**Hand-over: small roller press for printmakers**

I visited an art-materials dealer who supplies evening classes, schools and people printing at home. They want a tabletop roller printing press for etchings, drypoints and linocuts: a flat bed carried between two rollers, cranked by hand. They expect to sell 500 a year at a middle price. It must feel like a proper tool, but cost still counts.

What they need:

- Print a 127 x 178 mm plate in one pass. The bed must not be cranked out of the press at either end.
- Take blocks up to 5 mm thick, with 0.5 mm of paper and a blanket on top.
- Press with 2 kN in all across the plate, set by hand without tools and with no more than 2 N m at any control. The setting must hold through an edition of 30 prints.
- Need no more than 50 N at the crank handle while printing.
- Survive a strong pupil: 4 N m on every pressure control and 150 N on the crank handle may not break anything.
- Weigh no more than 6 kg, as it is carried between rooms.
- Store on a cupboard shelf 320 mm square with 200 mm clear height, and use no more than 550 mm of table length when printing.

The tables are ordinary ones with a free edge and open space below it. They may not be drilled, but the classes own table clamps. The press will meet damp paper, ink and white spirit, indoors. Bearings and fasteners must be standard metric sizes, so that the dealer can supply spares.

The maker is a small engineering firm with sheet-metal, welding, turning, sawing, milling and grinding equipment. It buys in castings, mouldings, extrusions, laser cutting, springs, textiles, plating, painting and catalogue parts.

**Design reasoning**

## What the loads come to

Printing needs 2 kN, or 1 kN at each end of the roller. I size for 2.4 kN, to leave some in hand.

The strong pupil decides the strength. On an M8 screw with a torque factor of 0.2, 4 N m gives 4 / (0.2 x 0.008) = 2.5 kN a side, 5 kN in all. At the crank, 150 N x 63 mm = 9.5 N m.

For the pull on the bed I take the felt's rolling drag as one sixteenth of the nip force. That is 125 N at 2 kN, an estimate to be tested.

## Three choices that fix the layout

| Question | Chosen | Alternative | Why it loses |
|---|---|---|---|
| Which roller is cranked? | Lower, 31 mm: 125 x 15.5 / 63 = 31 N at the grip | Upper, 52 mm | 125 x 26 / 63 = 52 N, over the limit, and the crank would rise and fall with the pressure |
| How is pressure applied? | One M8 screw above each roller end: 1.6 N m each | One central M8 screw and a cross-beam | 3.2 N m on one knob; the beam's bending moment is 2 kN x 170 / 4 = 85 N m, against 11 N m in each short bridge |
| What carries the bed beyond the roller? | Wheels on two rails inside the frame | Wheels on the side plates | The plates would grow from 240 to about 276 mm, and the bed stops would still need a home |

Direct drive moves the bed π x 31 = 97 mm a turn, so the full travel takes just over two turns. At 31 N there is no case for gears.

The crank sweeps about 43 mm below the table top, so the press stands at the table's edge.

Unclamped, it can fall off there: the grip is 54 mm outside the crank-side plate, so a strong pupil tips it with 150 x 0.054 = 8.1 N m, while its 5.1 kg hold only 50 x 0.091 = 4.6 N m. So the side plates have a flat ledge at each end, 16 mm above the table, and the press is used with a table clamp on each of the two at the crank side. On a rounded shoulder the jaws would slide off. The clamps press 6.35 mm inside the tipping edge, so together they must hold (8.1 - 4.6) / 0.00635 = 550 N. The ledges lie 27 mm outside the grip's circle, and the bed passes 30 mm above them. Before release the clamps' hold must be tested with 150 N on the grip, and the room for the knuckles with it.

## Keeping a loose bed under control

The bed is 285 x 156.5 mm and lies loose on the lower roller. Friction drives it. At the pupil's full force the drive needs 9.5 N m / 15.5 mm = 610 N from a 5 kN nip, a coefficient of 0.12. Dry steel on aluminium grips better than that; an oily barrel may slip.

The travel is 210 mm, so a 178 mm plate laid in the middle passes right through. The wheels stand 130 mm each side of the roller and the bed's centre moves 105 mm, so the bed's own weight never tips it off the roller. They sit 0.5 mm lower than the roller, so that they do not take its load.

Each rail has two bent tabs. M4 nuts under the bed meet them square on, 2.6 mm deep, and pass 0.8 mm above the tie rods, or about 1.1 mm when the bed settles on a wheel. The side plates stand 2 mm above the bed's underside and guide its edges with 0.25 mm a side.

## Setting the pressure and lifting the roller

Each knob's stud runs in a bridge and pushes a block down two posts. The posts carry the return force in tension. They stand 43 mm apart; their tapped holes pass 2.5 mm from the lower bearing's pocket, so they can hardly come closer.

The thread moves 1.25 mm a turn. Its lead angle is about 3 degrees, so it locks itself. The blocks have 0.5 mm play on the posts, which lets one knob lead the other by a turn.

Four springs lift the roller. Each has nine coils of 1 mm wire at 9.8 mm mean diameter: 79,000 / (8 x 9.8³ x 9) = 1.17 N/mm. Fully raised, they are still compressed 8.5 mm and give 40 N together, against about 19 N of roller, axle and blocks.

The rise ends when the roller meets a soft aluminium bar, with 9.8 mm open above the bare bed. Without the bar, the polished roller would run against the steel tie rods.

## Where the force is tightest

**Bridge.** 2.5 kN in the middle of a 43 mm span gives 27 N m. At the M8 hole, less the bar's socket, that is about 263 MPa. 6061 yields near 275 MPa, so the bridges are 7075, at about 500 MPa.

**Lower bearings.** The grip hangs 61 mm outside the crank-side 6201, so 150 N adds about 205 N to its 2.5 kN. Its static rating is 3.1 kN.

**Top roller.** Two 6004 bearings carry 2.5 kN each against 5 kN. They sit inside the roller's ends, which sets its diameter: 52 mm leaves 5 mm of wall round their seats.

**Lower roller.** It bends about 0.02 mm at 2.4 kN over a 127 mm plate, which 3 mm of felt takes up.

## Pieces, materials and processes

At 500 a year, bar stock and short machine set-ups suit most pieces. Cast side plates would still need every bearing and post seat machined.

| Piece | Material | Process | What it asks of the shape |
|---|---|---|---|
| Side plates | 6061, 12.7 mm | Milled, pocket bored, top edge drilled and tapped | Arches and ledge corners wider than the cutter, a floor behind the bearing |
| Blocks; bridges | 6061; 7075 | Sawn from bar, milled, drilled; bridges tapped | Plain box shapes, sound walls between crossing holes |
| Lower roller | C45 | Turned, square milled, blackened | Shoulders that touch inner rings only |
| Top roller | Stainless 304 | Turned from thick tube, ground, polished | Short bearing seats with a shoulder |
| Axle, posts, upper tie rods | Free-cutting steel | Turned, blackened; post flats milled | Thread relief at the post's foot, chamfered ends |
| Middle bar | 6061 | Turned | Plain ends for bonding |
| Rails | S235, 3 mm | Laser-cut, bent, blackened | Bend radius of one thickness |
| Rail spacers; wheel spacers | 6061; free-cutting steel | Drilled and parted from bar | Wheel spacers touch the inner ring only |
| Bed | 6061, 4.76 mm | Cut from plate, drilled, countersunk | Stock thickness |
| Felt | Wool felt, 3 mm | Die-cut | Plain outline |
| Springs | Spring steel | Coiled | Room over the 8 mm post |
| Nameplate | 5052 | Cut, painted, glued on | Flat seat |

Bought: 45 mm star knobs with M8 studs, a 63 mm crank with revolving grip, 625, 6201 and 6004 bearings, M5 threaded rod, screws, nuts and dome nuts.

## Putting it together

1. Press the 6201 bearings onto the lower roller, and stick the nameplate on the crank-side plate.
2. Build the rails, wheels and spacers onto the lower tie rods. Enter this cradle and the roller between the plates, set the plates 157 mm apart and tighten the outer nuts.
3. Screw in the posts with threadlocker and drop on the springs. Lay in the bed, with its stops fitted, and the felt.
4. Assemble top roller, bearings, axle and blocks, and slide them down the posts.
5. Join the bridges with the tie rods and the bonded bar. Nut them onto the posts and lock with dome nuts.
6. Screw in the knobs, fit the crank and tighten its set screw.

## Check against the brief

| Target | Verdict |
|---|---|
| 127 x 178 mm plate in one pass, bed stopped | Plate met: 210 mm travel. Stops open: there is one at each end, but the bed can lift over them, see below |
| 5 mm block, 0.5 mm of paper and blanket | Height met: 8.5 mm with the 3 mm felt, and the press opens to 9.8 mm; runners are still missing |
| 2 kN at 2 N m or less, no tools | To be tested: 1.6 N m on each knob at a torque factor of 0.2, but a dry thread needs more, and above a factor of 0.25 it misses the limit, so it must be kept greased |
| Setting holds for 30 prints | To be tested; the thread locks itself |
| 50 N at the handle | To be tested; estimate 31 N |
| Strong pupil breaks nothing | Open: within the ratings at 2.5 kN a side, but freshly greased screws overload the lower bearings, see below |
| 6 kg | Estimate 5.1 kg; to be weighed |
| Shelf 320 x 320 x 200 mm | Met: 285 x 276 x 169 mm with the bed centred and the crank arm level; the felt must be nipped, or the arm swings down |
| 550 mm of table | Met: the bed sweeps 495 mm |
| No drilling of tables | No drilling needed: the crank-side plate has a ledge at each end for a table clamp; the clamps' hold is to be tested, see above |
| Damp, ink and white spirit | Open: the blackened steel needs oil, which may make the lower roller slip, so its barrel needs plating instead; then to be tested |
| Standard metric spares | Met: 625, 6201 and 6004 bearings, M4 to M8 fasteners |
| Middle price | Not costed; to be priced at 500 a year before release |

Weak spots still open:

- **Fresh grease.** With thread and tip newly greased, 4 N m may give 3.9 kN a side. Both 6201 bearings then see up to 1.3 times their static rating and may run rougher. Either they give way to bearings rated above 4.1 kN, with room made in the side plates, or the knobs get a slipping clutch. The bridge reaches about 410 MPa and holds.
- **Stud tips.** They bear on bare aluminium: 2.5 kN on a 6.6 mm tip is 73 MPa. They will mark the blocks, which need steel pads there.
- **Opening.** The middle bar limits it to 9.8 mm, so type-high wood blocks do not fit. Thick blocks also need runners alongside, which are not in the model yet.
- **Loose bed.** Leaning on its overhanging end lifts the other, and 2.6 mm at the nuts frees them from the tabs. The side plates must get keepers over the bed's edges. With nothing in the nip, only about 1 N rests on the lower roller at a stop.

design.py (build123d, millimetres) builds the pieces and their assembly, and ends with product, the parts list, where each made piece names the folder of its shop programs. Its other words: bodies: what moves as one, the first standing still; joins: how the copies of a body hold; joints: a tree, each at 0 in the pose drawn; after: joints that move first; holds_by: the pair that keeps a setting, or hand, or load; lifts_off: kept on by its weight, or free to be pulled out; stops: copies that meet at the end of a range; couples: gears, screws, belts and cables; followers: pushed along until they touch; springs: their two ends; order: each copy with the way it comes from, and how far; show: about six seconds of the product at work; comes_out: pulls right out; edge: stands at a table's edge; yearly: how many are made in a year; spec: the ratings, loads, sizes and flows of such a product; tolerances: datums, sizes and fits that matter, by piece.

FILE: design.py
"""Tabletop roller printing press: a crank drives the bed between two rollers, two knobs set the pressure."""
from math import degrees, sqrt

from build123d import *


# Frame
BAR = 12.7  # side plates, blocks and bridges are cut from 1/2 inch aluminium
GAP = 157  # between the side plates
SIDE_Y = (GAP + BAR) / 2
PLATE_L, PLATE_H = 240, 48
SHOULDER_X, SHOULDER_R = 86, 9
LEDGE_Z, LEDGE_R = 16, 5  # a seat for a table clamp at each end, and its milled corner
FOOT, ARCH_W, ARCH_H = 20, 60, 18
LABEL_L, LABEL_H, LABEL_T, LABEL_R, LABEL_X, LABEL_Z = 59, 29, 0.46, 1.5, -50, 32.5
BRIDGE_L, BRIDGE_H, BRIDGE_Z = 63, 12, 110.5
BRIDGE_TOP, BRIDGE_MID = BRIDGE_Z + BRIDGE_H, BRIDGE_Z + BRIDGE_H / 2

# Threads, nuts and screws
M4, M5, M6, M8 = 4, 5, 6, 8
PITCH = {M4: 0.7, M5: 0.8, M6: 1, M8: 1.25}
M4_CLEAR, M5_CLEAR, M6_CLEAR = 4.3, 5.3, 6.4
NUT_AF, NUT_H = {M4: 7, M5: 8}, {M4: 3.2, M5: 4.7}  # ISO 4032
DOME_HEX, DOME_D, DOME_H, DOME_BORE = 4, 7.6, 10, 6  # DIN 1587 M5
CAP_D, CAP_KEY = {M4: 7, M5: 8.5}, {M4: 3, M5: 4}  # ISO 4762
CSK_D, CSK_KEY = {M4: 8.96, M6: 13.44}, {M4: 2.5, M6: 4}  # ISO 10642
AXLE_SCREW_L, STOP_SCREW_L, WHEEL_SCREW_L = 20, 8, 16
SLIP = 0.02  # play of a slip fit
EDGE, LEAD_IN = 0.3, 0.7  # chamfers on edges and on the ends of threads
CORNER = 0.8  # chamfer on the upright corners of blocks and bridges

# Posts and rods
ROD_D = 8
ROD_OUT = 9.8  # thread that stands out for the two nuts
ROD_L, NECK_D, THREAD_L = GAP + 2 * (BAR + ROD_OUT), M5 - SLIP, 12
POST_SEAT, SPIGOT_D = 10, ROD_D - 2 * SLIP  # a bore in the plate's edge takes the post's bending
POST_X, POST_Z = 21.5, PLATE_H - POST_SEAT
POST_L = BRIDGE_Z - POST_Z
POST_TOP = POST_L + BRIDGE_H + ROD_OUT
POST_FOOT, POST_TAP, POST_DRILL = 12, 15, 19  # M6 below that bore
RELIEF_D, RELIEF_W = 4.6, 2
POST_AF, POST_FLAT_L, POST_FLAT_Z = 7, 5, POST_SEAT + 5  # spanner flats inside the spring
UPPER_ROD_X, LOWER_ROD_X, LOWER_ROD_Z = 14, 86, 39.5
LOWER_ROD_L = 200  # M5 threaded rod, whose inner nuts set the gap
MIDDLE_D, MIDDLE_EDGE = 7.94, 0.2  # 5/16 inch rod
MIDDLE_SOCKET, MIDDLE_PLAY = 1.5, 0.1  # at each end, where it is bonded into a bridge
MIDDLE_L = GAP + 2 * (MIDDLE_SOCKET - MIDDLE_PLAY)
SPRING_D, SPRING_WIRE, SPRING_COILS, SPRING_FREE = 10.8, 1, 9, 33  # they lift the top roller

# Ball bearings: bore, outside, width, and the inner ring's outside
WHEEL = (5, 16, 5, 8.5)  # 625, carries the bed
LOWER_BEARING = (12, 32, 10, 18.4)  # 6201, static rating 3.1 kN
TOP_BEARING = (20, 42, 12, 27)  # 6004, static rating 5 kN
LOWER_SEAT_D, JOURNAL_D = LOWER_BEARING[1] + 0.01, LOWER_BEARING[0] + 0.005  # H7 and k5: the outer ring slides in, the inner is pressed on
TOP_SEAT_D, TOP_SEAT_BAND = TOP_BEARING[1] - 0.02, [-0.013, 0.012]  # tolerance N7, as this outer ring turns under the load and holds the roller endwise
END_PLAY = 0.2  # between each sliding ring and its shoulder, so that no bearing is pinched

# Lower roller
LOWER_D, LOWER_Z = 31, 30.5
BARREL_L = GAP - 2
COLLAR_D, COLLAR_SPAN = 17, GAP + 2 * END_PLAY  # the inner rings are pressed home against these collars
SHAFT_D, SHAFT_HOLE = 11.8, 13
SQUARE, SQUARE_PLAY, SQUARE_L = 9, 0.04, 11  # DIN 79 square 9 drives the crank
TAIL_L = LOWER_BEARING[2] + 1  # idle journal
POCKET_L = LOWER_BEARING[2] + 2 * END_PLAY  # keeps the bearing behind the face that guides the bed
POCKET_RELIEF_D, POCKET_RELIEF = 26, 0.5  # clears the inner ring

# Bed and felt
BED_L, BED_W, BED_T, BED_R, BED_X = 285, 156.5, 4.76, 3, 12.5
BED_Z = LOWER_Z + LOWER_D / 2
BED_TOP = BED_Z + BED_T
STOP_X, STOP_Y = BED_L / 2 - 5.5, 33  # the nuts under these screws, and the sunk pair at the felt's end
STROKE = 210
FELT_L, FELT_W, FELT_T, FELT_R = 200, 140, 3, 1
FELT_X = BED_X + (BED_L - FELT_L) / 2
FELT_SQUEEZE = 0.3
NIP = FELT_T - FELT_SQUEEZE  # between the bed and the top roller

# Two rails on the lower tie rods carry the bed's wheels and stops
RAIL_T, RAIL_Y = 3.04, 46  # y of the outer face
RAIL_SPACER_D, RAIL_SPACER = 10, GAP / 2 - RAIL_Y
WHEEL_X = STROKE / 2 + 25  # beyond the reach of the bed's middle, so that the bed never tips off the lower roller
WHEEL_DROP = 0.5  # more than the holes' play, so that the wheels never lift the bed
WHEEL_SPACER_D, WHEEL_SPACER = 8, 2  # bears on the inner ring
WHEEL_Y, WHEEL_Z = RAIL_Y + WHEEL_SPACER, BED_Z - WHEEL_DROP - WHEEL[1] / 2
RAIL_ARM, RAIL_KEEL_X, RAIL_KEEL_Z, RAIL_KNEE_X, RAIL_EYE_X = 15, 20, 3, 60, LOWER_ROD_X - 10
RAIL_NOTCH_D, RAIL_ROOT_R = LOWER_D + 3, 1.5
TAB_FROM, TAB_TO = 15, STOP_X - NUT_AF[M4] / 2 - STROKE / 2  # the nuts under the bed meet these tabs square on
TAB_L, TAB_TOP, BEND_R = 17, BED_Z - 0.6, RAIL_T
BEND_Z = TAB_TOP - RAIL_T - BEND_R

# Top roller and its blocks
TOP_D, TOP_L = 52, BARREL_L
TOP_BORE = 38
RECESS_D, RECESS_L = 45, 4
TOP_Z = BED_TOP + NIP + TOP_D / 2
TOP_SEAT_Y = TOP_L / 2 - RECESS_L - TOP_BEARING[2]
TOP_SEAT_L = RECESS_L + TOP_BEARING[2]
AXLE_D, AXLE_SOCKET, AXLE_TAP, AXLE_DRILL = 24, 4, 14, 18
AXLE_L, AXLE_SPAN = GAP + 2 * AXLE_SOCKET, 2 * (TOP_SEAT_Y - END_PLAY)  # its ends bear on the blocks, its shoulders leave the inner rings free
BLOCK_L, BLOCK_H, GUIDE_D, GUIDE_MOUTH = 60, 28, 8.5, 9.5  # the play lets one knob lead the other by a turn
SPRING_L = TOP_Z - BLOCK_H / 2 - PLATE_H

# Star knob
KNOB_D, KNOB_H, KNOB_RIM, KNOB_HUB_D, KNOB_HUB_H = 45, 30.5, 25, 25, 15.5
LOBES, SCALLOP_D, SCALLOP_DEPTH = 9, 11, 2.5
STUD_L, STUD_ANCHOR = 45, 16
KNOB_Z = TOP_Z + BLOCK_H / 2 + STUD_L

# Crank with revolving grip
CRANK_R, CRANK_ANGLE, CRANK_OFF = 63, 13.5, 14
CRANK_Y = GAP / 2 + BAR + CRANK_OFF
ARM_T, ARM_TIP_W, HUB_D, HUB_H, BOSS_D, BOSS_H = 14, 14.5, 23, 17, 17, 15.5
PANEL_RIM, PANEL_DEPTH = 3.5, 0.6
HUB_RECESS_D, HUB_CAP_D = 16, 14
BUSH_D, BUSH_L, SET_SCREW_Z, SET_SCREW_L = 17, 12, 6, 6
GRIP_L, GRIP_D, GRIP_NECK_D, GRIP_TAPER_L = 48, 20, 15, 30
SPINDLE_HEAD_D, SPINDLE_HEAD_H, GRIP_RECESS_D, GRIP_RECESS_L = 11, 5, 12.5, 6
SPINDLE_D, SPINDLE_THREAD_L, GRIP_PLAY = 8, 10, 0.2

UP = (Align.CENTER, Align.CENTER, Align.MIN)
DOWN = (Align.CENTER, Align.CENTER, Align.MAX)


def ends(part):
    """The outer edge at each end of a round piece."""
    levels = part.edges().filter_by(GeomType.CIRCLE).group_by(Axis.Z)
    return [level.sort_by(SortBy.RADIUS)[-1] for level in (levels[0], levels[-1])]


def make_side_plate():
    """Lies with its inner face up, on z = 0."""
    half, neck = PLATE_L / 2, SHOULDER_X + SHOULDER_R
    with BuildPart() as plate:
        with BuildSketch():
            with BuildLine():
                Polyline((0, 0), (half - FOOT - ARCH_W, 0))
                ThreePointArc((half - FOOT - ARCH_W, 0), (half - FOOT - ARCH_W / 2, ARCH_H), (half - FOOT, 0))
                Polyline((half - FOOT, 0), (half, 0), (half, LEDGE_Z), (neck + LEDGE_R, LEDGE_Z))
                RadiusArc((neck + LEDGE_R, LEDGE_Z), (neck, LEDGE_Z + LEDGE_R), LEDGE_R)
                Line((neck, LEDGE_Z + LEDGE_R), (neck, PLATE_H - SHOULDER_R))
                RadiusArc((neck, PLATE_H - SHOULDER_R), (SHOULDER_X, PLATE_H), -SHOULDER_R)
                Line((SHOULDER_X, PLATE_H), (0, PLATE_H))
                mirror(about=Plane.YZ)
            make_face()
        extrude(amount=-BAR)
        with Locations((0, LOWER_Z)):
            CounterBoreHole(SHAFT_HOLE / 2, LOWER_SEAT_D / 2, POCKET_L)
            Hole(POCKET_RELIEF_D / 2, POCKET_L + POCKET_RELIEF)
        with Locations((-LOWER_ROD_X, LOWER_ROD_Z), (LOWER_ROD_X, LOWER_ROD_Z)):
            Hole(M5_CLEAR / 2)
        with Locations(Plane((0, PLATE_H, -BAR / 2), x_dir=(1, 0, 0), z_dir=(0, 1, 0))), GridLocations(2 * POST_X, 0, 2, 1):
            CounterBoreHole(M6 / 2, ROD_D / 2, POST_SEAT, depth=POST_SEAT + POST_TAP)
            Hole((M6 - PITCH[M6]) / 2, POST_SEAT + POST_DRILL)
    return plate.part


def make_block():
    """Its inner face looks along +y."""
    with BuildPart() as block:
        Box(BLOCK_L, BAR, BLOCK_H)
        chamfer(block.edges().filter_by(Axis.Z), CORNER)
        with Locations((-POST_X, 0, BLOCK_H / 2), (POST_X, 0, BLOCK_H / 2)):
            CounterSinkHole(GUIDE_D / 2, GUIDE_MOUTH / 2, counter_sink_angle=90)
        with Locations(Plane.XZ.offset(BAR / 2)):
            CounterSinkHole(M6_CLEAR / 2, CSK_D[M6] / 2, counter_sink_angle=90)
        with Locations(Plane.ZX.offset(BAR / 2)):
            Hole(TOP_BEARING[0] / 2, AXLE_SOCKET)
    return block.part


def make_bridge():
    """Its inner face looks along +y."""
    with BuildPart() as bridge:
        Box(BRIDGE_L, BAR, BRIDGE_H)
        chamfer(bridge.edges().filter_by(Axis.Z), CORNER)
        Hole(M8 / 2)
        with GridLocations(2 * POST_X, 0, 2, 1):
            Hole(M5_CLEAR / 2)
        with Locations(Plane.XZ), GridLocations(2 * UPPER_ROD_X, 0, 2, 1):
            Hole(M5_CLEAR / 2)
        with Locations(Plane.ZX.offset(BAR / 2)):
            Hole(ROD_D / 2, MIDDLE_SOCKET)
    return bridge.part


def make_post():
    """Its lower shoulder is on z = 0."""
    with BuildPart() as post:
        Cylinder(SPIGOT_D / 2, POST_L, align=UP)
        with Locations((0, 0, POST_SEAT + EDGE)):
            Cylinder(ROD_D / 2, POST_L - POST_SEAT - EDGE, align=UP)
        Cylinder(M5 / 2, POST_TOP, align=UP)
        Cylinder(RELIEF_D / 2, RELIEF_W, align=DOWN)
        with Locations((0, 0, -RELIEF_W)):
            Cylinder(M6 / 2, POST_FOOT - RELIEF_W, align=DOWN)
        chamfer(ends(post), LEAD_IN)
        with Locations((0, 0, POST_FLAT_Z)), PolarLocations((POST_AF + ROD_D) / 2, 2):
            Box(ROD_D, ROD_D, POST_FLAT_L, mode=Mode.SUBTRACT)
    return post.part


def make_upper_rod():
    with BuildPart() as rod:
        Cylinder(ROD_D / 2, GAP)
        Cylinder(NECK_D / 2, ROD_L)
        chamfer(ends(rod), LEAD_IN)
    return rod.part


def make_middle_bar():
    with BuildPart() as bar:
        Cylinder(MIDDLE_D / 2, MIDDLE_L)
        chamfer(ends(bar), MIDDLE_EDGE)
    return bar.part


def rail_outline(top):
    """The flat rail, with its two tabs standing up to that height."""
    low, high = WHEEL_Z - RAIL_ARM / 2, WHEEL_Z + RAIL_ARM / 2
    with BuildSketch() as web:
        with BuildLine():
            Polyline((0, RAIL_KEEL_Z), (RAIL_KEEL_X, RAIL_KEEL_Z), (RAIL_KNEE_X, low), (WHEEL_X, low))
            ThreePointArc((WHEEL_X, low), (WHEEL_X + RAIL_ARM / 2, WHEEL_Z), (WHEEL_X, high))
            Polyline((WHEEL_X, high), (RAIL_EYE_X, high), (TAB_TO, WHEEL_Z - RAIL_ROOT_R), (TAB_TO, top), (0, top))
            mirror(about=Plane.YZ)
        make_face()
        fillet([v for v in web.vertices() if LOWER_Z < v.Y < WHEEL_Z and abs(v.X) < RAIL_KNEE_X], RAIL_ROOT_R)
        with Locations((0, LOWER_Z)):
            Circle(RAIL_NOTCH_D / 2, mode=Mode.SUBTRACT)
            Rectangle(2 * TAB_FROM, top, align=(Align.CENTER, Align.MIN), mode=Mode.SUBTRACT)
        with Locations(*LOWER_RODS, (-WHEEL_X, WHEEL_Z), (WHEEL_X, WHEEL_Z)):
            Circle(M5_CLEAR / 2, mode=Mode.SUBTRACT)
    return web.sketch


def make_rail():
    """Lies on its outer face, with the tabs bent up."""
    with BuildPart() as rail:
        extrude(rail_outline(BEND_Z), RAIL_T, dir=(0, 0, 1))
        with BuildSketch(Plane.YZ.offset(TAB_FROM), Plane.YZ.offset(-TAB_TO)):
            with BuildLine():
                RadiusArc((BEND_Z, 0), (TAB_TOP, RAIL_T + BEND_R), -RAIL_T - BEND_R)
                Polyline((TAB_TOP, RAIL_T + BEND_R), (TAB_TOP, TAB_L), (TAB_TOP - RAIL_T, TAB_L), (TAB_TOP - RAIL_T, RAIL_T + BEND_R))
                RadiusArc((TAB_TOP - RAIL_T, RAIL_T + BEND_R), (BEND_Z, RAIL_T), BEND_R)
                Line((BEND_Z, RAIL_T), (BEND_Z, 0))
            make_face()
        extrude(amount=TAB_TO - TAB_FROM)
    return rail.part


def ring(bore, outside, length):
    with BuildPart() as tube:
        Cylinder(outside / 2, length, align=UP)
        Hole(bore / 2)
    return tube.part


def make_wheel_spacer():
    return ring(M5_CLEAR, WHEEL_SPACER_D, WHEEL_SPACER)


def make_rail_spacer():
    return ring(M5_CLEAR, RAIL_SPACER_D, RAIL_SPACER)


def make_spring():
    return ring(SPRING_D - 2 * SPRING_WIRE, SPRING_D, SPRING_L)


def make_lower_roller():
    """The crank goes on at +z."""
    with BuildPart() as roller:
        Cylinder(LOWER_D / 2, BARREL_L)
        chamfer(ends(roller), LEAD_IN)
        Cylinder(COLLAR_D / 2, COLLAR_SPAN)
        Cylinder(JOURNAL_D / 2, COLLAR_SPAN / 2 + TAIL_L, align=DOWN)
        Cylinder(JOURNAL_D / 2, COLLAR_SPAN / 2 + LOWER_BEARING[2], align=UP)
        Cylinder(SHAFT_D / 2, CRANK_Y + SQUARE_L, align=UP)
        chamfer(ends(roller), LEAD_IN)
        with BuildSketch(Plane.XY.offset(CRANK_Y)):
            Circle(SHAFT_D)
            Rectangle(SQUARE - SQUARE_PLAY, SQUARE - SQUARE_PLAY, mode=Mode.SUBTRACT)
        extrude(amount=SQUARE_L, mode=Mode.SUBTRACT)
    return roller.part


def make_top_roller():
    with BuildPart() as roller:
        Cylinder(TOP_D / 2, TOP_L)
        chamfer(ends(roller), LEAD_IN)
        Hole(TOP_BORE / 2)
        with Locations(Plane.XY.offset(TOP_L / 2), Plane.YX.offset(TOP_L / 2)):
            CounterBoreHole(TOP_SEAT_D / 2, RECESS_D / 2, RECESS_L, depth=TOP_SEAT_L)
    return roller.part


def make_axle():
    with BuildPart() as axle:
        Cylinder(AXLE_D / 2, AXLE_SPAN)
        Cylinder((TOP_BEARING[0] - SLIP) / 2, AXLE_L)
        chamfer(ends(axle), LEAD_IN)
        with Locations(Plane.XY.offset(AXLE_L / 2), Plane.YX.offset(AXLE_L / 2)):
            Hole(M6 / 2, AXLE_TAP)
            Hole((M6 - PITCH[M6]) / 2, AXLE_DRILL)
    return axle.part


def sheet(length, width, thickness, corner):
    with BuildPart() as blank:
        with BuildSketch():
            RectangleRounded(length, width, corner)
        extrude(amount=thickness)
    return blank.part


def make_bed():
    with BuildPart() as bed:
        add(sheet(BED_L, BED_W, BED_T, BED_R))
        with GridLocations(2 * STOP_X, 2 * STOP_Y, 2, 2):
            Hole(M4_CLEAR / 2)
        with Locations((STOP_X, -STOP_Y, BED_T), (STOP_X, STOP_Y, BED_T)):
            CounterSinkHole(M4_CLEAR / 2, CSK_D[M4] / 2, counter_sink_angle=90)
    return bed.part


def make_felt():
    return sheet(FELT_L, FELT_W, FELT_T, FELT_R)


def make_nameplate():
    return sheet(LABEL_L, LABEL_H, LABEL_T, LABEL_R)


# Bought parts


def make_knob():
    with BuildPart() as knob:
        with BuildSketch(Plane.XY.offset(KNOB_HUB_H)) as star:
            Circle(KNOB_D / 2)
            with PolarLocations((KNOB_D + SCALLOP_D) / 2 - SCALLOP_DEPTH, LOBES):
                Circle(SCALLOP_D / 2, mode=Mode.SUBTRACT)
            fillet(star.vertices(), 2)
        extrude(amount=KNOB_H)
        crown = KNOB_H - KNOB_RIM
        dome_r = (KNOB_D**2 / 4 + crown**2) / (2 * crown)
        with Locations((0, 0, KNOB_H - dome_r)):
            Sphere(dome_r, rotation=(90, 0, 0), mode=Mode.INTERSECT)
        fillet(knob.faces().filter_by(GeomType.SPHERE).edges(), 1.2)
        Cylinder(KNOB_HUB_D / 2, KNOB_HUB_H, align=UP)
        fillet(knob.edges().sort_by(Axis.Z)[0], 1)
        Hole(M8 / 2, STUD_ANCHOR)
    return knob.part


def make_stud():
    with BuildPart() as stud:
        Cylinder(M8 / 2, STUD_L, align=DOWN)
        chamfer(stud.edges().sort_by(Axis.Z)[0], LEAD_IN)
        Cylinder(M8 / 2, STUD_ANCHOR, align=UP)
    return stud.part


def make_crank_arm():
    """The hub's back is on z = 0, and the arm points along +x."""
    with BuildPart() as arm:
        with BuildSketch() as web:
            Polygon((0, -HUB_D / 2 + EDGE), (CRANK_R, -ARM_TIP_W / 2), (CRANK_R, ARM_TIP_W / 2), (0, HUB_D / 2 - EDGE), align=None)
        extrude(amount=ARM_T)
        chamfer(arm.edges().group_by(Axis.Z)[-1].sort_by(SortBy.LENGTH)[-2:], 1.2)
        with BuildSketch(Plane.XY.offset(ARM_T)):
            offset(web.sketch, -PANEL_RIM)
            Circle(HUB_D / 2 + PANEL_RIM, mode=Mode.SUBTRACT)
            with Locations((CRANK_R, 0)):
                Circle(BOSS_D / 2 + PANEL_RIM, mode=Mode.SUBTRACT)
        extrude(amount=-PANEL_DEPTH, mode=Mode.SUBTRACT)
        Cylinder(HUB_D / 2, HUB_H, align=UP)
        fillet(arm.edges().sort_by(Axis.Z)[-1], 1)
        Hole(BUSH_D / 2, BUSH_L)
        with Locations((0, 0, BUSH_L)):
            Cylinder(HUB_CAP_D / 2, HUB_H, align=UP, mode=Mode.SUBTRACT)
        with Locations((0, 0, HUB_H)):
            Hole(HUB_RECESS_D / 2, 2)
        with Locations((CRANK_R, 0)):
            Cylinder(BOSS_D / 2, BOSS_H, align=UP)
        with Locations((CRANK_R, 0, BOSS_H)):
            Hole(M6 / 2, SPINDLE_THREAD_L + 2)
        with Locations(Plane.XZ.offset(HUB_D / 2)), Locations((0, SET_SCREW_Z)):
            Hole(M5 / 2 + EDGE, HUB_D / 2)
    return arm.part


def make_crank_bush():
    with BuildPart() as bush:
        Cylinder(BUSH_D / 2, BUSH_L, align=UP)
        Box(SQUARE, SQUARE, BUSH_L, align=UP, mode=Mode.SUBTRACT)
        with Locations(Plane.XZ.offset(BUSH_D / 2)), Locations((0, SET_SCREW_Z)):
            Hole(M5 / 2, BUSH_D / 2)
    return bush.part


def make_crank_cap():
    with BuildPart() as cap:
        Cylinder(HUB_CAP_D / 2, HUB_H - BUSH_L, align=UP)
        fillet(cap.edges().sort_by(Axis.Z)[-1], 1)
    return cap.part

def make_grip():
    with BuildPart() as grip:
        with BuildSketch(Plane.XZ) as profile:
            with BuildLine():
                Polyline((GRIP_D / 2, GRIP_TAPER_L), (GRIP_D / 2, GRIP_L), (0, GRIP_L), (0, 0), (GRIP_NECK_D / 2, 0))
                TangentArc((GRIP_D / 2, GRIP_TAPER_L), (GRIP_NECK_D / 2, 0), tangent=(0, -1))
            make_face()
            fillet(profile.vertices().group_by(Axis.Y)[-1].sort_by(Axis.X)[-1], 1.5)
        revolve(axis=Axis.Z)
        with Locations((0, 0, GRIP_L)):
            CounterBoreHole((SPINDLE_D + GRIP_PLAY) / 2, GRIP_RECESS_D / 2, GRIP_RECESS_L)
    return grip.part


def socket(size, depth, top):
    """The room for a hexagon key, from the top of a screw down."""
    with BuildSketch(Plane.XY.offset(top)) as key:
        RegularPolygon(size / 2, 6, major_radius=False)
    return extrude(key.sketch, -depth, mode=Mode.PRIVATE)

def make_spindle():
    shank = GRIP_L - GRIP_RECESS_L + 2 * GRIP_PLAY
    with BuildPart() as spindle:
        Cylinder(M6 / 2, SPINDLE_THREAD_L, align=DOWN)
        Cylinder(SPINDLE_D / 2, shank, align=UP)
        with Locations((0, 0, shank)):
            Cylinder(SPINDLE_HEAD_D / 2, SPINDLE_HEAD_H, align=UP)
        chamfer(ends(spindle), EDGE)
        add(socket(6, 3.5, shank + SPINDLE_HEAD_H), mode=Mode.SUBTRACT)
    return spindle.part


def hexagon(d, height):
    """The body of a nut, with its corners turned off."""
    with BuildPart() as body:
        Cylinder(NUT_AF[d] / sqrt(3) + 0.1, height, align=UP)
        chamfer(ends(body), 0.13 * d)
        with BuildSketch():
            RegularPolygon(NUT_AF[d] / 2, 6, major_radius=False)
        extrude(amount=height, mode=Mode.INTERSECT)
    return body.part


def make_nut(d):
    with BuildPart() as nut:
        add(hexagon(d, NUT_H[d]))
        Hole(d / 2)
    return nut.part


def make_dome_nut():
    with BuildPart() as nut:
        add(hexagon(M5, DOME_HEX))
        Cylinder(DOME_D / 2, DOME_H - DOME_D / 2, align=UP)
        with Locations((0, 0, DOME_H - DOME_D / 2)):
            Sphere(DOME_D / 2, arc_size1=0, align=UP)
        Hole(M5 / 2, DOME_BORE)
    return nut.part


def make_lower_rod():
    with BuildPart() as rod:
        Cylinder(M5 / 2, LOWER_ROD_L, align=DOWN)
        chamfer(ends(rod), LEAD_IN)
    return rod.part


def make_sunk_screw(d, length):
    with BuildPart() as screw:
        Cone(d / 2, CSK_D[d] / 2, (CSK_D[d] - d) / 2, align=DOWN)
        Cylinder(d / 2, length, align=DOWN)
        add(socket(CSK_KEY[d], 0.45 * d, 0), mode=Mode.SUBTRACT)
    return screw.part


def make_cap_screw(d, length):
    with BuildPart() as screw:
        Cylinder(CAP_D[d] / 2, d, align=UP)
        Cylinder(d / 2, length, align=DOWN)
        chamfer(ends(screw), EDGE)
        add(socket(CAP_KEY[d], 0.55 * d, d), mode=Mode.SUBTRACT)
    return screw.part


def make_set_screw():
    with BuildPart() as screw:
        Cylinder(M5 / 2, SET_SCREW_L, align=DOWN)
        chamfer(ends(screw)[0], 0.6)
        add(socket(2.5, 2.3, 0), mode=Mode.SUBTRACT)
    return screw.part


def make_inner_ring(bore, outside, width, split):
    return ring(bore, split, width)


def make_outer_ring(bore, outside, width, split):
    return ring(split + 0.2, outside, width)


SIDES = (-1, 1)  # crank side, far side


def outward(side, x, y, z):
    """A place at y from the middle, whose z axis looks out of that side."""
    return Location((x, side * y, z), (-90 * side, 0, 0))


def inward(side, y, z):
    """A place at y from the middle, whose y axis looks into the press."""
    return Location((0, side * y, z), (0, 0, 90 + 90 * side))


POSTS = [(x, side * SIDE_Y) for side in SIDES for x in (-POST_X, POST_X)]
LOWER_RODS = [(x, LOWER_ROD_Z) for x in (-LOWER_ROD_X, LOWER_ROD_X)]
UPPER_RODS = [(x, BRIDGE_MID) for x in (-UPPER_ROD_X, UPPER_ROD_X)]
WHEELS = [(side, end * WHEEL_X, WHEEL_Y, WHEEL_Z) for side in SIDES for end in SIDES]
SHAFT = outward(-1, 0, 0, LOWER_Z) * Rot(Z=CRANK_ANGLE)
CRANK = SHAFT * Pos(Z=CRANK_Y)
GRIP = CRANK * Pos(CRANK_R, 0, BOSS_H)

if __name__ == "__main__":
    plate, block, bridge, post, spring = make_side_plate(), make_block(), make_bridge(), make_post(), make_spring()
    nut, dome_nut, knob, stud = make_nut(M5), make_dome_nut(), make_knob(), make_stud()
    nuts = [outward(side, x, GAP / 2 + BAR, z) for rods in (LOWER_RODS, UPPER_RODS) for side in SIDES for x, z in rods]
    nuts += [Location((x, y, BRIDGE_TOP)) for x, y in POSTS]
    rail_nut_y = RAIL_Y - RAIL_T - NUT_H[M5]
    rail_nuts = [outward(side, x, rail_nut_y, z) for side in SIDES for x, z in LOWER_RODS] + [outward(side, x, rail_nut_y, z) for side, x, y, z in WHEELS]
    assembly = Compound(children=[
        *[inward(side, GAP / 2, 0) * Rot(90, 180, 0) * plate for side in SIDES],  # Side plate
        outward(-1, LABEL_X, GAP / 2 + BAR, LABEL_Z) * make_nameplate(),  # Nameplate-1
        *[outward(-1, x, LOWER_ROD_L / 2, z) * make_lower_rod() for x, z in LOWER_RODS],  # Lower tie rod
        *[inward(side, RAIL_Y, 0) * Rot(90, 180, 0) * make_rail() for side in SIDES],  # Rail
        *[outward(side, x, RAIL_Y, z) * make_rail_spacer() for side in SIDES for x, z in LOWER_RODS],  # Rail spacer
        *[outward(*at) * make_inner_ring(*WHEEL) for at in WHEELS],  # Wheel inner ring
        *[outward(*at) * make_outer_ring(*WHEEL) for at in WHEELS],  # Wheel outer ring
        *[outward(*at) * Pos(Z=-WHEEL_SPACER) * make_wheel_spacer() for at in WHEELS],  # Wheel spacer
        *[outward(*at) * Pos(Z=WHEEL[2]) * make_cap_screw(M5, WHEEL_SCREW_L) for at in WHEELS],  # Wheel screw
        SHAFT * make_lower_roller(),  # Lower roller-1
        *[outward(side, 0, COLLAR_SPAN / 2, LOWER_Z) * make_inner_ring(*LOWER_BEARING) for side in SIDES],  # Lower inner ring
        *[outward(side, 0, COLLAR_SPAN / 2, LOWER_Z) * make_outer_ring(*LOWER_BEARING) for side in SIDES],  # Lower outer ring
        *[Location((x, y, POST_Z)) * post for x, y in POSTS],  # Post
        *[Location((x, y, PLATE_H)) * spring for x, y in POSTS],  # Spring
        Location((BED_X, 0, BED_Z)) * make_bed(),  # Bed-1
        *[Location((BED_X - STOP_X, side * STOP_Y, BED_TOP)) * make_cap_screw(M4, STOP_SCREW_L) for side in SIDES],  # Top stop
        *[Location((BED_X + STOP_X, side * STOP_Y, BED_TOP)) * make_sunk_screw(M4, STOP_SCREW_L) for side in SIDES],  # Stop screw
        *[Location((BED_X + end * STOP_X, side * STOP_Y, BED_Z), (180, 0, 30)) * make_nut(M4) for end in SIDES for side in SIDES],  # Bottom stop
        Location((FELT_X, 0, BED_TOP)) * make_felt(),  # Felt-1
        outward(-1, 0, 0, TOP_Z) * make_top_roller(),  # Top roller-1
        outward(-1, 0, 0, TOP_Z) * make_axle(),  # Axle-1
        *[outward(side, 0, TOP_SEAT_Y, TOP_Z) * make_inner_ring(*TOP_BEARING) for side in SIDES],  # Top inner ring
        *[outward(side, 0, TOP_SEAT_Y, TOP_Z) * make_outer_ring(*TOP_BEARING) for side in SIDES],  # Top outer ring
        *[inward(side, SIDE_Y, TOP_Z) * block for side in SIDES],  # Block
        *[outward(side, 0, GAP / 2 + BAR, TOP_Z) * make_sunk_screw(M6, AXLE_SCREW_L) for side in SIDES],  # Axle screw
        *[inward(side, SIDE_Y, BRIDGE_MID) * bridge for side in SIDES],  # Bridge
        *[outward(-1, x, 0, z) * make_upper_rod() for x, z in UPPER_RODS],  # Upper tie rod
        outward(-1, 0, 0, BRIDGE_MID) * make_middle_bar(),  # Middle bar-1
        *[place * nut for place in nuts + rail_nuts],  # Nut
        *[place * Pos(Z=NUT_H[M5]) * dome_nut for place in nuts],  # Dome nut
        *[Location((0, side * SIDE_Y, KNOB_Z)) * knob for side in SIDES],  # Knob
        *[Location((0, side * SIDE_Y, KNOB_Z)) * stud for side in SIDES],  # Knob stud
        CRANK * make_crank_arm(),  # Crank arm-1
        CRANK * make_crank_bush(),  # Crank bush-1
        CRANK * Pos(Z=BUSH_L) * make_crank_cap(),  # Crank cap-1
        CRANK * Location((0, (SQUARE_PLAY - SQUARE) / 2 - SET_SCREW_L, SET_SCREW_Z), (90, 0, 0)) * make_set_screw(),  # Set screw-1
        GRIP * make_spindle(),  # Grip spindle-1
        GRIP * Pos(Z=GRIP_PLAY) * make_grip(),  # Grip-1
    ])


def copies(name, *numbers):
    return [f"{name}-{n}" for n in numbers]


def made(folder, material, finish, **more):
    return {"folder": folder, "material": material, "finish": finish, **more}


def thread(male, d, start, end):
    return {"male": male, "d": d, "pitch": PITCH[d], "from": start, "to": end}


def put(names, way, travel=40):
    return {"put": names, "from": way, "travel": travel}


def bearing(name, n):
    return [f"{name} inner ring-{n}", f"{name} outer ring-{n}"]


def nut_pairs(way, *numbers):
    return [put(copies("Nut", *numbers), way), put(copies("Dome nut", *numbers), way)]


ALU, STRONG_ALU, STEEL = "aluminium 6061-T6", "aluminium 7075-T6", "free-cutting steel 11SMnPb30"
KNOB_UNIT = f"nine-lobe star knob {KNOB_D}, M8x{STUD_L} stud"
CRANK_UNIT = f"crank handle {CRANK_R} with revolving grip, square hole {SQUARE}"
ROD_THREADS = [thread(True, M5, [0, 0, side * ROD_L / 2], [0, 0, side * (ROD_L / 2 - THREAD_L)]) for side in SIDES]
TOP_SEATS = [[TOP_SEAT_D / 2, 0, side * (TOP_SEAT_Y + TOP_BEARING[2] / 2)] for side in SIDES]
NEAR, FAR, ABOVE, BELOW = [0, -1, 0], [0, 1, 0], [0, 0, 1], [0, 0, -1]
RISE = BRIDGE_MID - MIDDLE_D / 2 - TOP_Z - TOP_D / 2
KNOB_TURN = 360 / PITCH[M8]  # degrees a millimetre
KNOB_IN, KNOB_OUT = -NIP * KNOB_TURN, (BRIDGE_TOP - TOP_Z - BLOCK_H / 2) * KNOB_TURN
CRANK_TURN = degrees(2 / LOWER_D)  # degrees a millimetre
BED_LEFT, BED_RIGHT = -STROKE / 2 - BED_X, STROKE / 2 - BED_X
FELT_CLEAR = (FELT_L / 2 - FELT_X + TOP_D / 2) * CRANK_TURN  # the crank's angle at which the felt is clear of the top roller

product = {
    "name": "Tabletop roller printing press",
    "yearly": 500,
    "pieces": {
        "Side plate": made("side_plate", ALU, "aluminium", threads=[thread(False, M6, [x, POST_Z, -BAR / 2], [x, POST_Z - POST_TAP, -BAR / 2]) for x in (-POST_X, POST_X)]),
        "Nameplate": made("nameplate", "aluminium 5052-H32", "black paint"),
        "Rail": made("rail", "mild steel S235", "blackened steel"),
        "Rail spacer": made("rail_spacer", ALU, "aluminium"),
        "Wheel spacer": made("wheel_spacer", STEEL, "blackened steel"),
        "Lower roller": made("lower_roller", "steel C45", "blackened steel"),
        "Post": made("post", STEEL, "blackened steel", threads=[thread(True, M6, [0, 0, -RELIEF_W], [0, 0, -POST_FOOT]), thread(True, M5, [0, 0, POST_TOP], [0, 0, POST_TOP - THREAD_L])]),
        "Spring": made("spring", "spring steel", "blackened steel"),
        "Bed": made("bed", ALU, "aluminium"),
        "Felt": made("felt", "felt", "white felt"),
        "Top roller": made("top_roller", "stainless steel 304", "polished stainless steel"),
        "Axle": made("axle", STEEL, "blackened steel"),
        "Block": made("block", ALU, "aluminium"),
        "Bridge": made("bridge", STRONG_ALU, "aluminium"),  # bears a hand's full torque on the knob
        "Upper tie rod": made("upper_rod", STEEL, "blackened steel", threads=ROD_THREADS),
        "Middle bar": made("middle_bar", ALU, "aluminium"),
        "Lower tie rod": {"bought": f"ROD M5x{LOWER_ROD_L}", "finish": "zinc steel"},
        "Wheel inner ring": {"bought": "BEARING 625"},
        "Wheel outer ring": {"bought": "BEARING 625"},
        "Wheel screw": {"bought": f"ISO4762 M5x{WHEEL_SCREW_L}", "finish": "blackened steel"},
        "Lower inner ring": {"bought": "BEARING 6201"},
        "Lower outer ring": {"bought": "BEARING 6201"},
        "Top inner ring": {"bought": "BEARING 6004"},
        "Top outer ring": {"bought": "BEARING 6004", "finish": "blackened steel"},
        "Top stop": {"bought": f"ISO4762 M4x{STOP_SCREW_L}", "finish": "blackened steel"},
        "Stop screw": {"bought": f"ISO10642 M4x{STOP_SCREW_L}", "finish": "blackened steel"},
        "Bottom stop": {"bought": "ISO4032 M4", "finish": "zinc steel"},
        "Axle screw": {"bought": f"ISO10642 M6x{AXLE_SCREW_L}", "finish": "blackened steel"},
        "Set screw": {"bought": f"ISO4026 M5x{SET_SCREW_L}", "finish": "blackened steel"},
        "Nut": {"bought": "ISO4032 M5", "finish": "zinc steel"},
        "Dome nut": {"bought": "DIN1587 M5", "finish": "nickel"},
        "Knob": {"bought": KNOB_UNIT, "material": "bakelite", "finish": "black gloss plastic"},
        "Knob stud": {"bought": KNOB_UNIT, "material": "steel", "finish": "zinc steel", "threads": [thread(True, M8, [0, 0, 0], [0, 0, -STUD_L])]},
        "Crank arm": {"bought": CRANK_UNIT, "material": "PA6-GF30", "finish": "#26262b plastic"},
        "Crank bush": {"bought": CRANK_UNIT, "material": "steel", "finish": "blackened steel", "threads": [thread(False, M5, [0, -BUSH_D / 2, SET_SCREW_Z], [0, -SQUARE / 2, SET_SCREW_Z])]},
        "Crank cap": {"bought": CRANK_UNIT, "material": "PA6", "finish": "black plastic"},
        "Grip spindle": {"bought": CRANK_UNIT, "material": "steel", "finish": "zinc steel"},
        "Grip": {"bought": CRANK_UNIT, "material": "bakelite", "finish": "black gloss plastic"},
    },
    "bodies": {
        "frame": ["Side plate-1"],
        "drive": ["Lower roller-1", *copies("Lower inner ring", 1, 2), "Crank arm-1", "Crank bush-1", "Crank cap-1", "Set screw-1", "Grip spindle-1"],
        "grip": ["Grip-1"],
        "bed": ["Bed-1", "Felt-1", *copies("Top stop", 1, 2), *copies("Stop screw", 1, 2), *copies("Bottom stop", 1, 2, 3, 4)],
        "carriage": ["Axle-1", *[c for name in ("Block", "Axle screw", "Top inner ring") for c in copies(name, 1, 2)]],
        "top roller": ["Top roller-1", *copies("Top outer ring", 1, 2)],
        "near knob": ["Knob-1", "Knob stud-1"],
        "far knob": ["Knob-2", "Knob stud-2"],
        **{f"wheel {n}": [f"Wheel outer ring-{n}"] for n in (1, 2, 3, 4)},
    },
    # The posts and the set, stop and axle screws also take threadlocker
    "joins": [
        ["Nameplate-1", "Side plate-1", "glue"],
        ["Felt-1", "Bed-1", "rests"],
        *[["Middle bar-1", f"Bridge-{n}", "glue"] for n in (1, 2)],
        *[[f"Lower inner ring-{n}", "Lower roller-1", "press"] for n in (1, 2)],
        *[[f"Top outer ring-{n}", "Top roller-1", "press"] for n in (1, 2)],
    ],
    "joints": [
        # The squeezed felt holds bed and crank; unloaded, the crank swings down, and at a stop it can slip on
        {"name": "crank", "type": "hinge", "on": "frame", "moves": "drive", "at": [0, 0, LOWER_Z], "axis": FAR, "range": [BED_LEFT * CRANK_TURN, BED_RIGHT * CRANK_TURN], "holds_by": ["Lower roller-1", "Bed-1"]},
        {"name": "grip", "type": "hinge", "on": "drive", "moves": "grip", "at": list(GRIP.position), "axis": FAR},
        {"name": "bed", "type": "slide", "on": "frame", "moves": "bed", "at": [0, 0, BED_Z], "axis": [1, 0, 0], "range": [BED_LEFT, BED_RIGHT], "lifts_off": True},  # it only lies on the lower roller and the wheels
        {"name": "lift", "type": "slide", "on": "frame", "moves": "carriage", "at": [0, 0, TOP_Z], "axis": ABOVE, "range": [-NIP, RISE]},
        {"name": "top roller", "type": "hinge", "on": "carriage", "moves": "top roller", "at": [0, 0, TOP_Z], "axis": FAR},
        {"name": "near knob", "type": "screw", "on": "frame", "moves": "near knob", "at": [0, -SIDE_Y, KNOB_Z], "axis": ABOVE, "pitch": PITCH[M8], "range": [KNOB_IN, KNOB_OUT], "comes_out": True, "after": {"crank": FELT_CLEAR, "far knob": RISE * KNOB_TURN}},
        {"name": "far knob", "type": "screw", "on": "frame", "moves": "far knob", "at": [0, SIDE_Y, KNOB_Z], "axis": ABOVE, "pitch": PITCH[M8], "range": [KNOB_IN, KNOB_OUT], "comes_out": True, "after": {"crank": FELT_CLEAR, "near knob": KNOB_IN}},
        *[{"name": f"wheel {n}", "type": "hinge", "on": "frame", "moves": f"wheel {n}", "at": [x, side * y, z], "axis": FAR} for n, (side, x, y, z) in enumerate(WHEELS, 1)],
    ],
    "stops": [
        {"joint": "bed", "at": BED_RIGHT, "between": ["Bottom stop-1", "Rail-1"]},
        {"joint": "bed", "at": BED_LEFT, "between": ["Bottom stop-3", "Rail-1"]},
        {"joint": "lift", "at": -NIP, "between": ["Top roller-1", "Bed-1"]},
        {"joint": "lift", "at": RISE, "between": ["Top roller-1", "Middle bar-1"]},
    ],
    # The top roller turns only while the felt is under it, and the wheels whenever the bed settles on them
    "couples": [
        {"follows": "bed", "drive": "crank", "between": ["Bed-1", "Lower roller-1"], "friction": True},
        {"follows": "top roller", "drive": "bed", "between": ["Top roller-1", "Felt-1"], "friction": True},
    ],
    "followers": [{"joint": "lift", "between": ["Block-1", "Knob stud-1"], "toward": 1}],  # each block follows its own stud
    "springs": [{"copy": f"Spring-{n}", "from": ["frame", [x, y, PLATE_H]], "to": ["carriage", [x, y, PLATE_H + SPRING_L]]} for n, (x, y) in enumerate(POSTS, 1)],
    "order": [
        *[{"group": f"wheel {n}", "steps": [put([f"Wheel screw-{n}"], ABOVE), put(bearing("Wheel", n), way), put([f"Wheel spacer-{n}"], way)]} for n, way in ((1, FAR), (2, FAR), (3, NEAR), (4, NEAR))],
        *[{"group": f"rail {n}", "steps": [
            put([f"Rail-{n}"], ABOVE), put([f"@wheel {2 * n - 1}"], out), put([f"@wheel {2 * n}"], out),
            put(copies("Nut", 15 + 2 * n, 16 + 2 * n), back)]} for n, out, back in ((1, NEAR, FAR), (2, FAR, NEAR))],
        {"group": "cradle", "steps": [
            put(copies("Lower tie rod", 1, 2), ABOVE),
            put(copies("Nut", 13, 14), NEAR, 70), put(["@rail 1"], NEAR, 80), put(copies("Rail spacer", 1, 2), NEAR, 60),
            put(copies("Nut", 15, 16), FAR, 70), put(["@rail 2"], FAR, 80), put(copies("Rail spacer", 3, 4), FAR, 60)]},
        {"group": "drive", "steps": [put(["Lower roller-1"], ABOVE), put(bearing("Lower", 1), NEAR, 50), put(bearing("Lower", 2), FAR)]},
        {"group": "near side", "steps": [put(["Side plate-1"], ABOVE), put(["Nameplate-1"], NEAR)]},
        put(["Side plate-2"], ABOVE), put(["@cradle"], NEAR), put(["@drive"], NEAR, 200), put(["@near side"], NEAR, 60),
        *nut_pairs(NEAR, 1, 2), *nut_pairs(FAR, 3, 4),
        put(copies("Post", 1, 2, 3, 4), ABOVE),
        put(copies("Spring", 1, 2, 3, 4), ABOVE, 100),
        {"group": "bed", "steps": [put(["Bed-1"], ABOVE), put(copies("Top stop", 1, 2), ABOVE), put(copies("Stop screw", 1, 2), ABOVE), put(copies("Bottom stop", 1, 2, 3, 4), BELOW)]},
        put(["@bed"], ABOVE, 100),
        put(["Felt-1"], ABOVE, 100),
        {"group": "roller", "steps": [
            put(["Top roller-1"], ABOVE), put(bearing("Top", 2), FAR), put(["Axle-1"], NEAR, 180), put(bearing("Top", 1), NEAR),
            *[put([f"{name}-{n}"], way) for n, way in ((1, NEAR), (2, FAR)) for name in ("Block", "Axle screw")]]},
        put(["@roller"], ABOVE, 100),
        {"group": "head", "steps": [
            put(["Bridge-2"], ABOVE), put([*copies("Upper tie rod", 1, 2), "Middle bar-1"], NEAR), put(["Bridge-1"], NEAR),
            *nut_pairs(NEAR, 5, 6), *nut_pairs(FAR, 7, 8)]},
        put(["@head"], ABOVE),
        *nut_pairs(ABOVE, 9, 10, 11, 12),
        put(["Knob-1", "Knob stud-1"], ABOVE, 50), put(["Knob-2", "Knob stud-2"], ABOVE, 50),
        put(["Crank arm-1", "Crank bush-1", "Crank cap-1", "Grip spindle-1", "Grip-1"], NEAR),
        put(["Set screw-1"], list(-Plane(CRANK).y_dir), 15),
    ],
    "show": [
        {"move": {"near knob": 1000, "far knob": 1000}, "seconds": 1},
        {"move": {"near knob": -180, "far knob": -180}, "seconds": 1},
        {"move": {"crank": -400}, "seconds": 2, "steady": True},
        {"move": {"crank": 150}, "seconds": 2.5, "steady": True},
    ],
    "spec": {
        "size": [WHEEL_X + WHEEL[1] / 2 + BED_X + BED_L / 2, None, KNOB_Z + KNOB_H],
        "work": [{"drive": "crank", "by": "hand", "out": "bed", "travel": STROKE, "newtons": 150}],  # at that force while the felt is in the nip; beyond it, the bed's weight drives
        # A hand's full force: 4 N m on each knob and 150 N on the grip. Printing takes 2400 N, and 37 N on the grip.
        "loads": [
            {"on": "Top roller-1", "newtons": 5000, "way": ABOVE}, {"on": "Lower roller-1", "newtons": 5000, "way": BELOW}, {"joint": "crank", "newton_metres": 9.5},
            {"on": "Rail-1", "newtons": 310, "way": [1, 0, 0], "at": [-TAB_TO, -STOP_Y, TAB_TOP - RAIL_T / 2]},  # the bed cranked into its stops, half on each rail
        ],
    },
    "tolerances": {"Top roller": {"datums": [TOP_SEATS[1], [TOP_D / 2 - 2, 0, -TOP_L / 2]], "features": [{"at": at, "size": TOP_SEAT_BAND} for at in TOP_SEATS]}},
    "edge": [0, -1, GAP / 2 + BAR + 5],  # table clamps on the two ledges at this side hold it
}
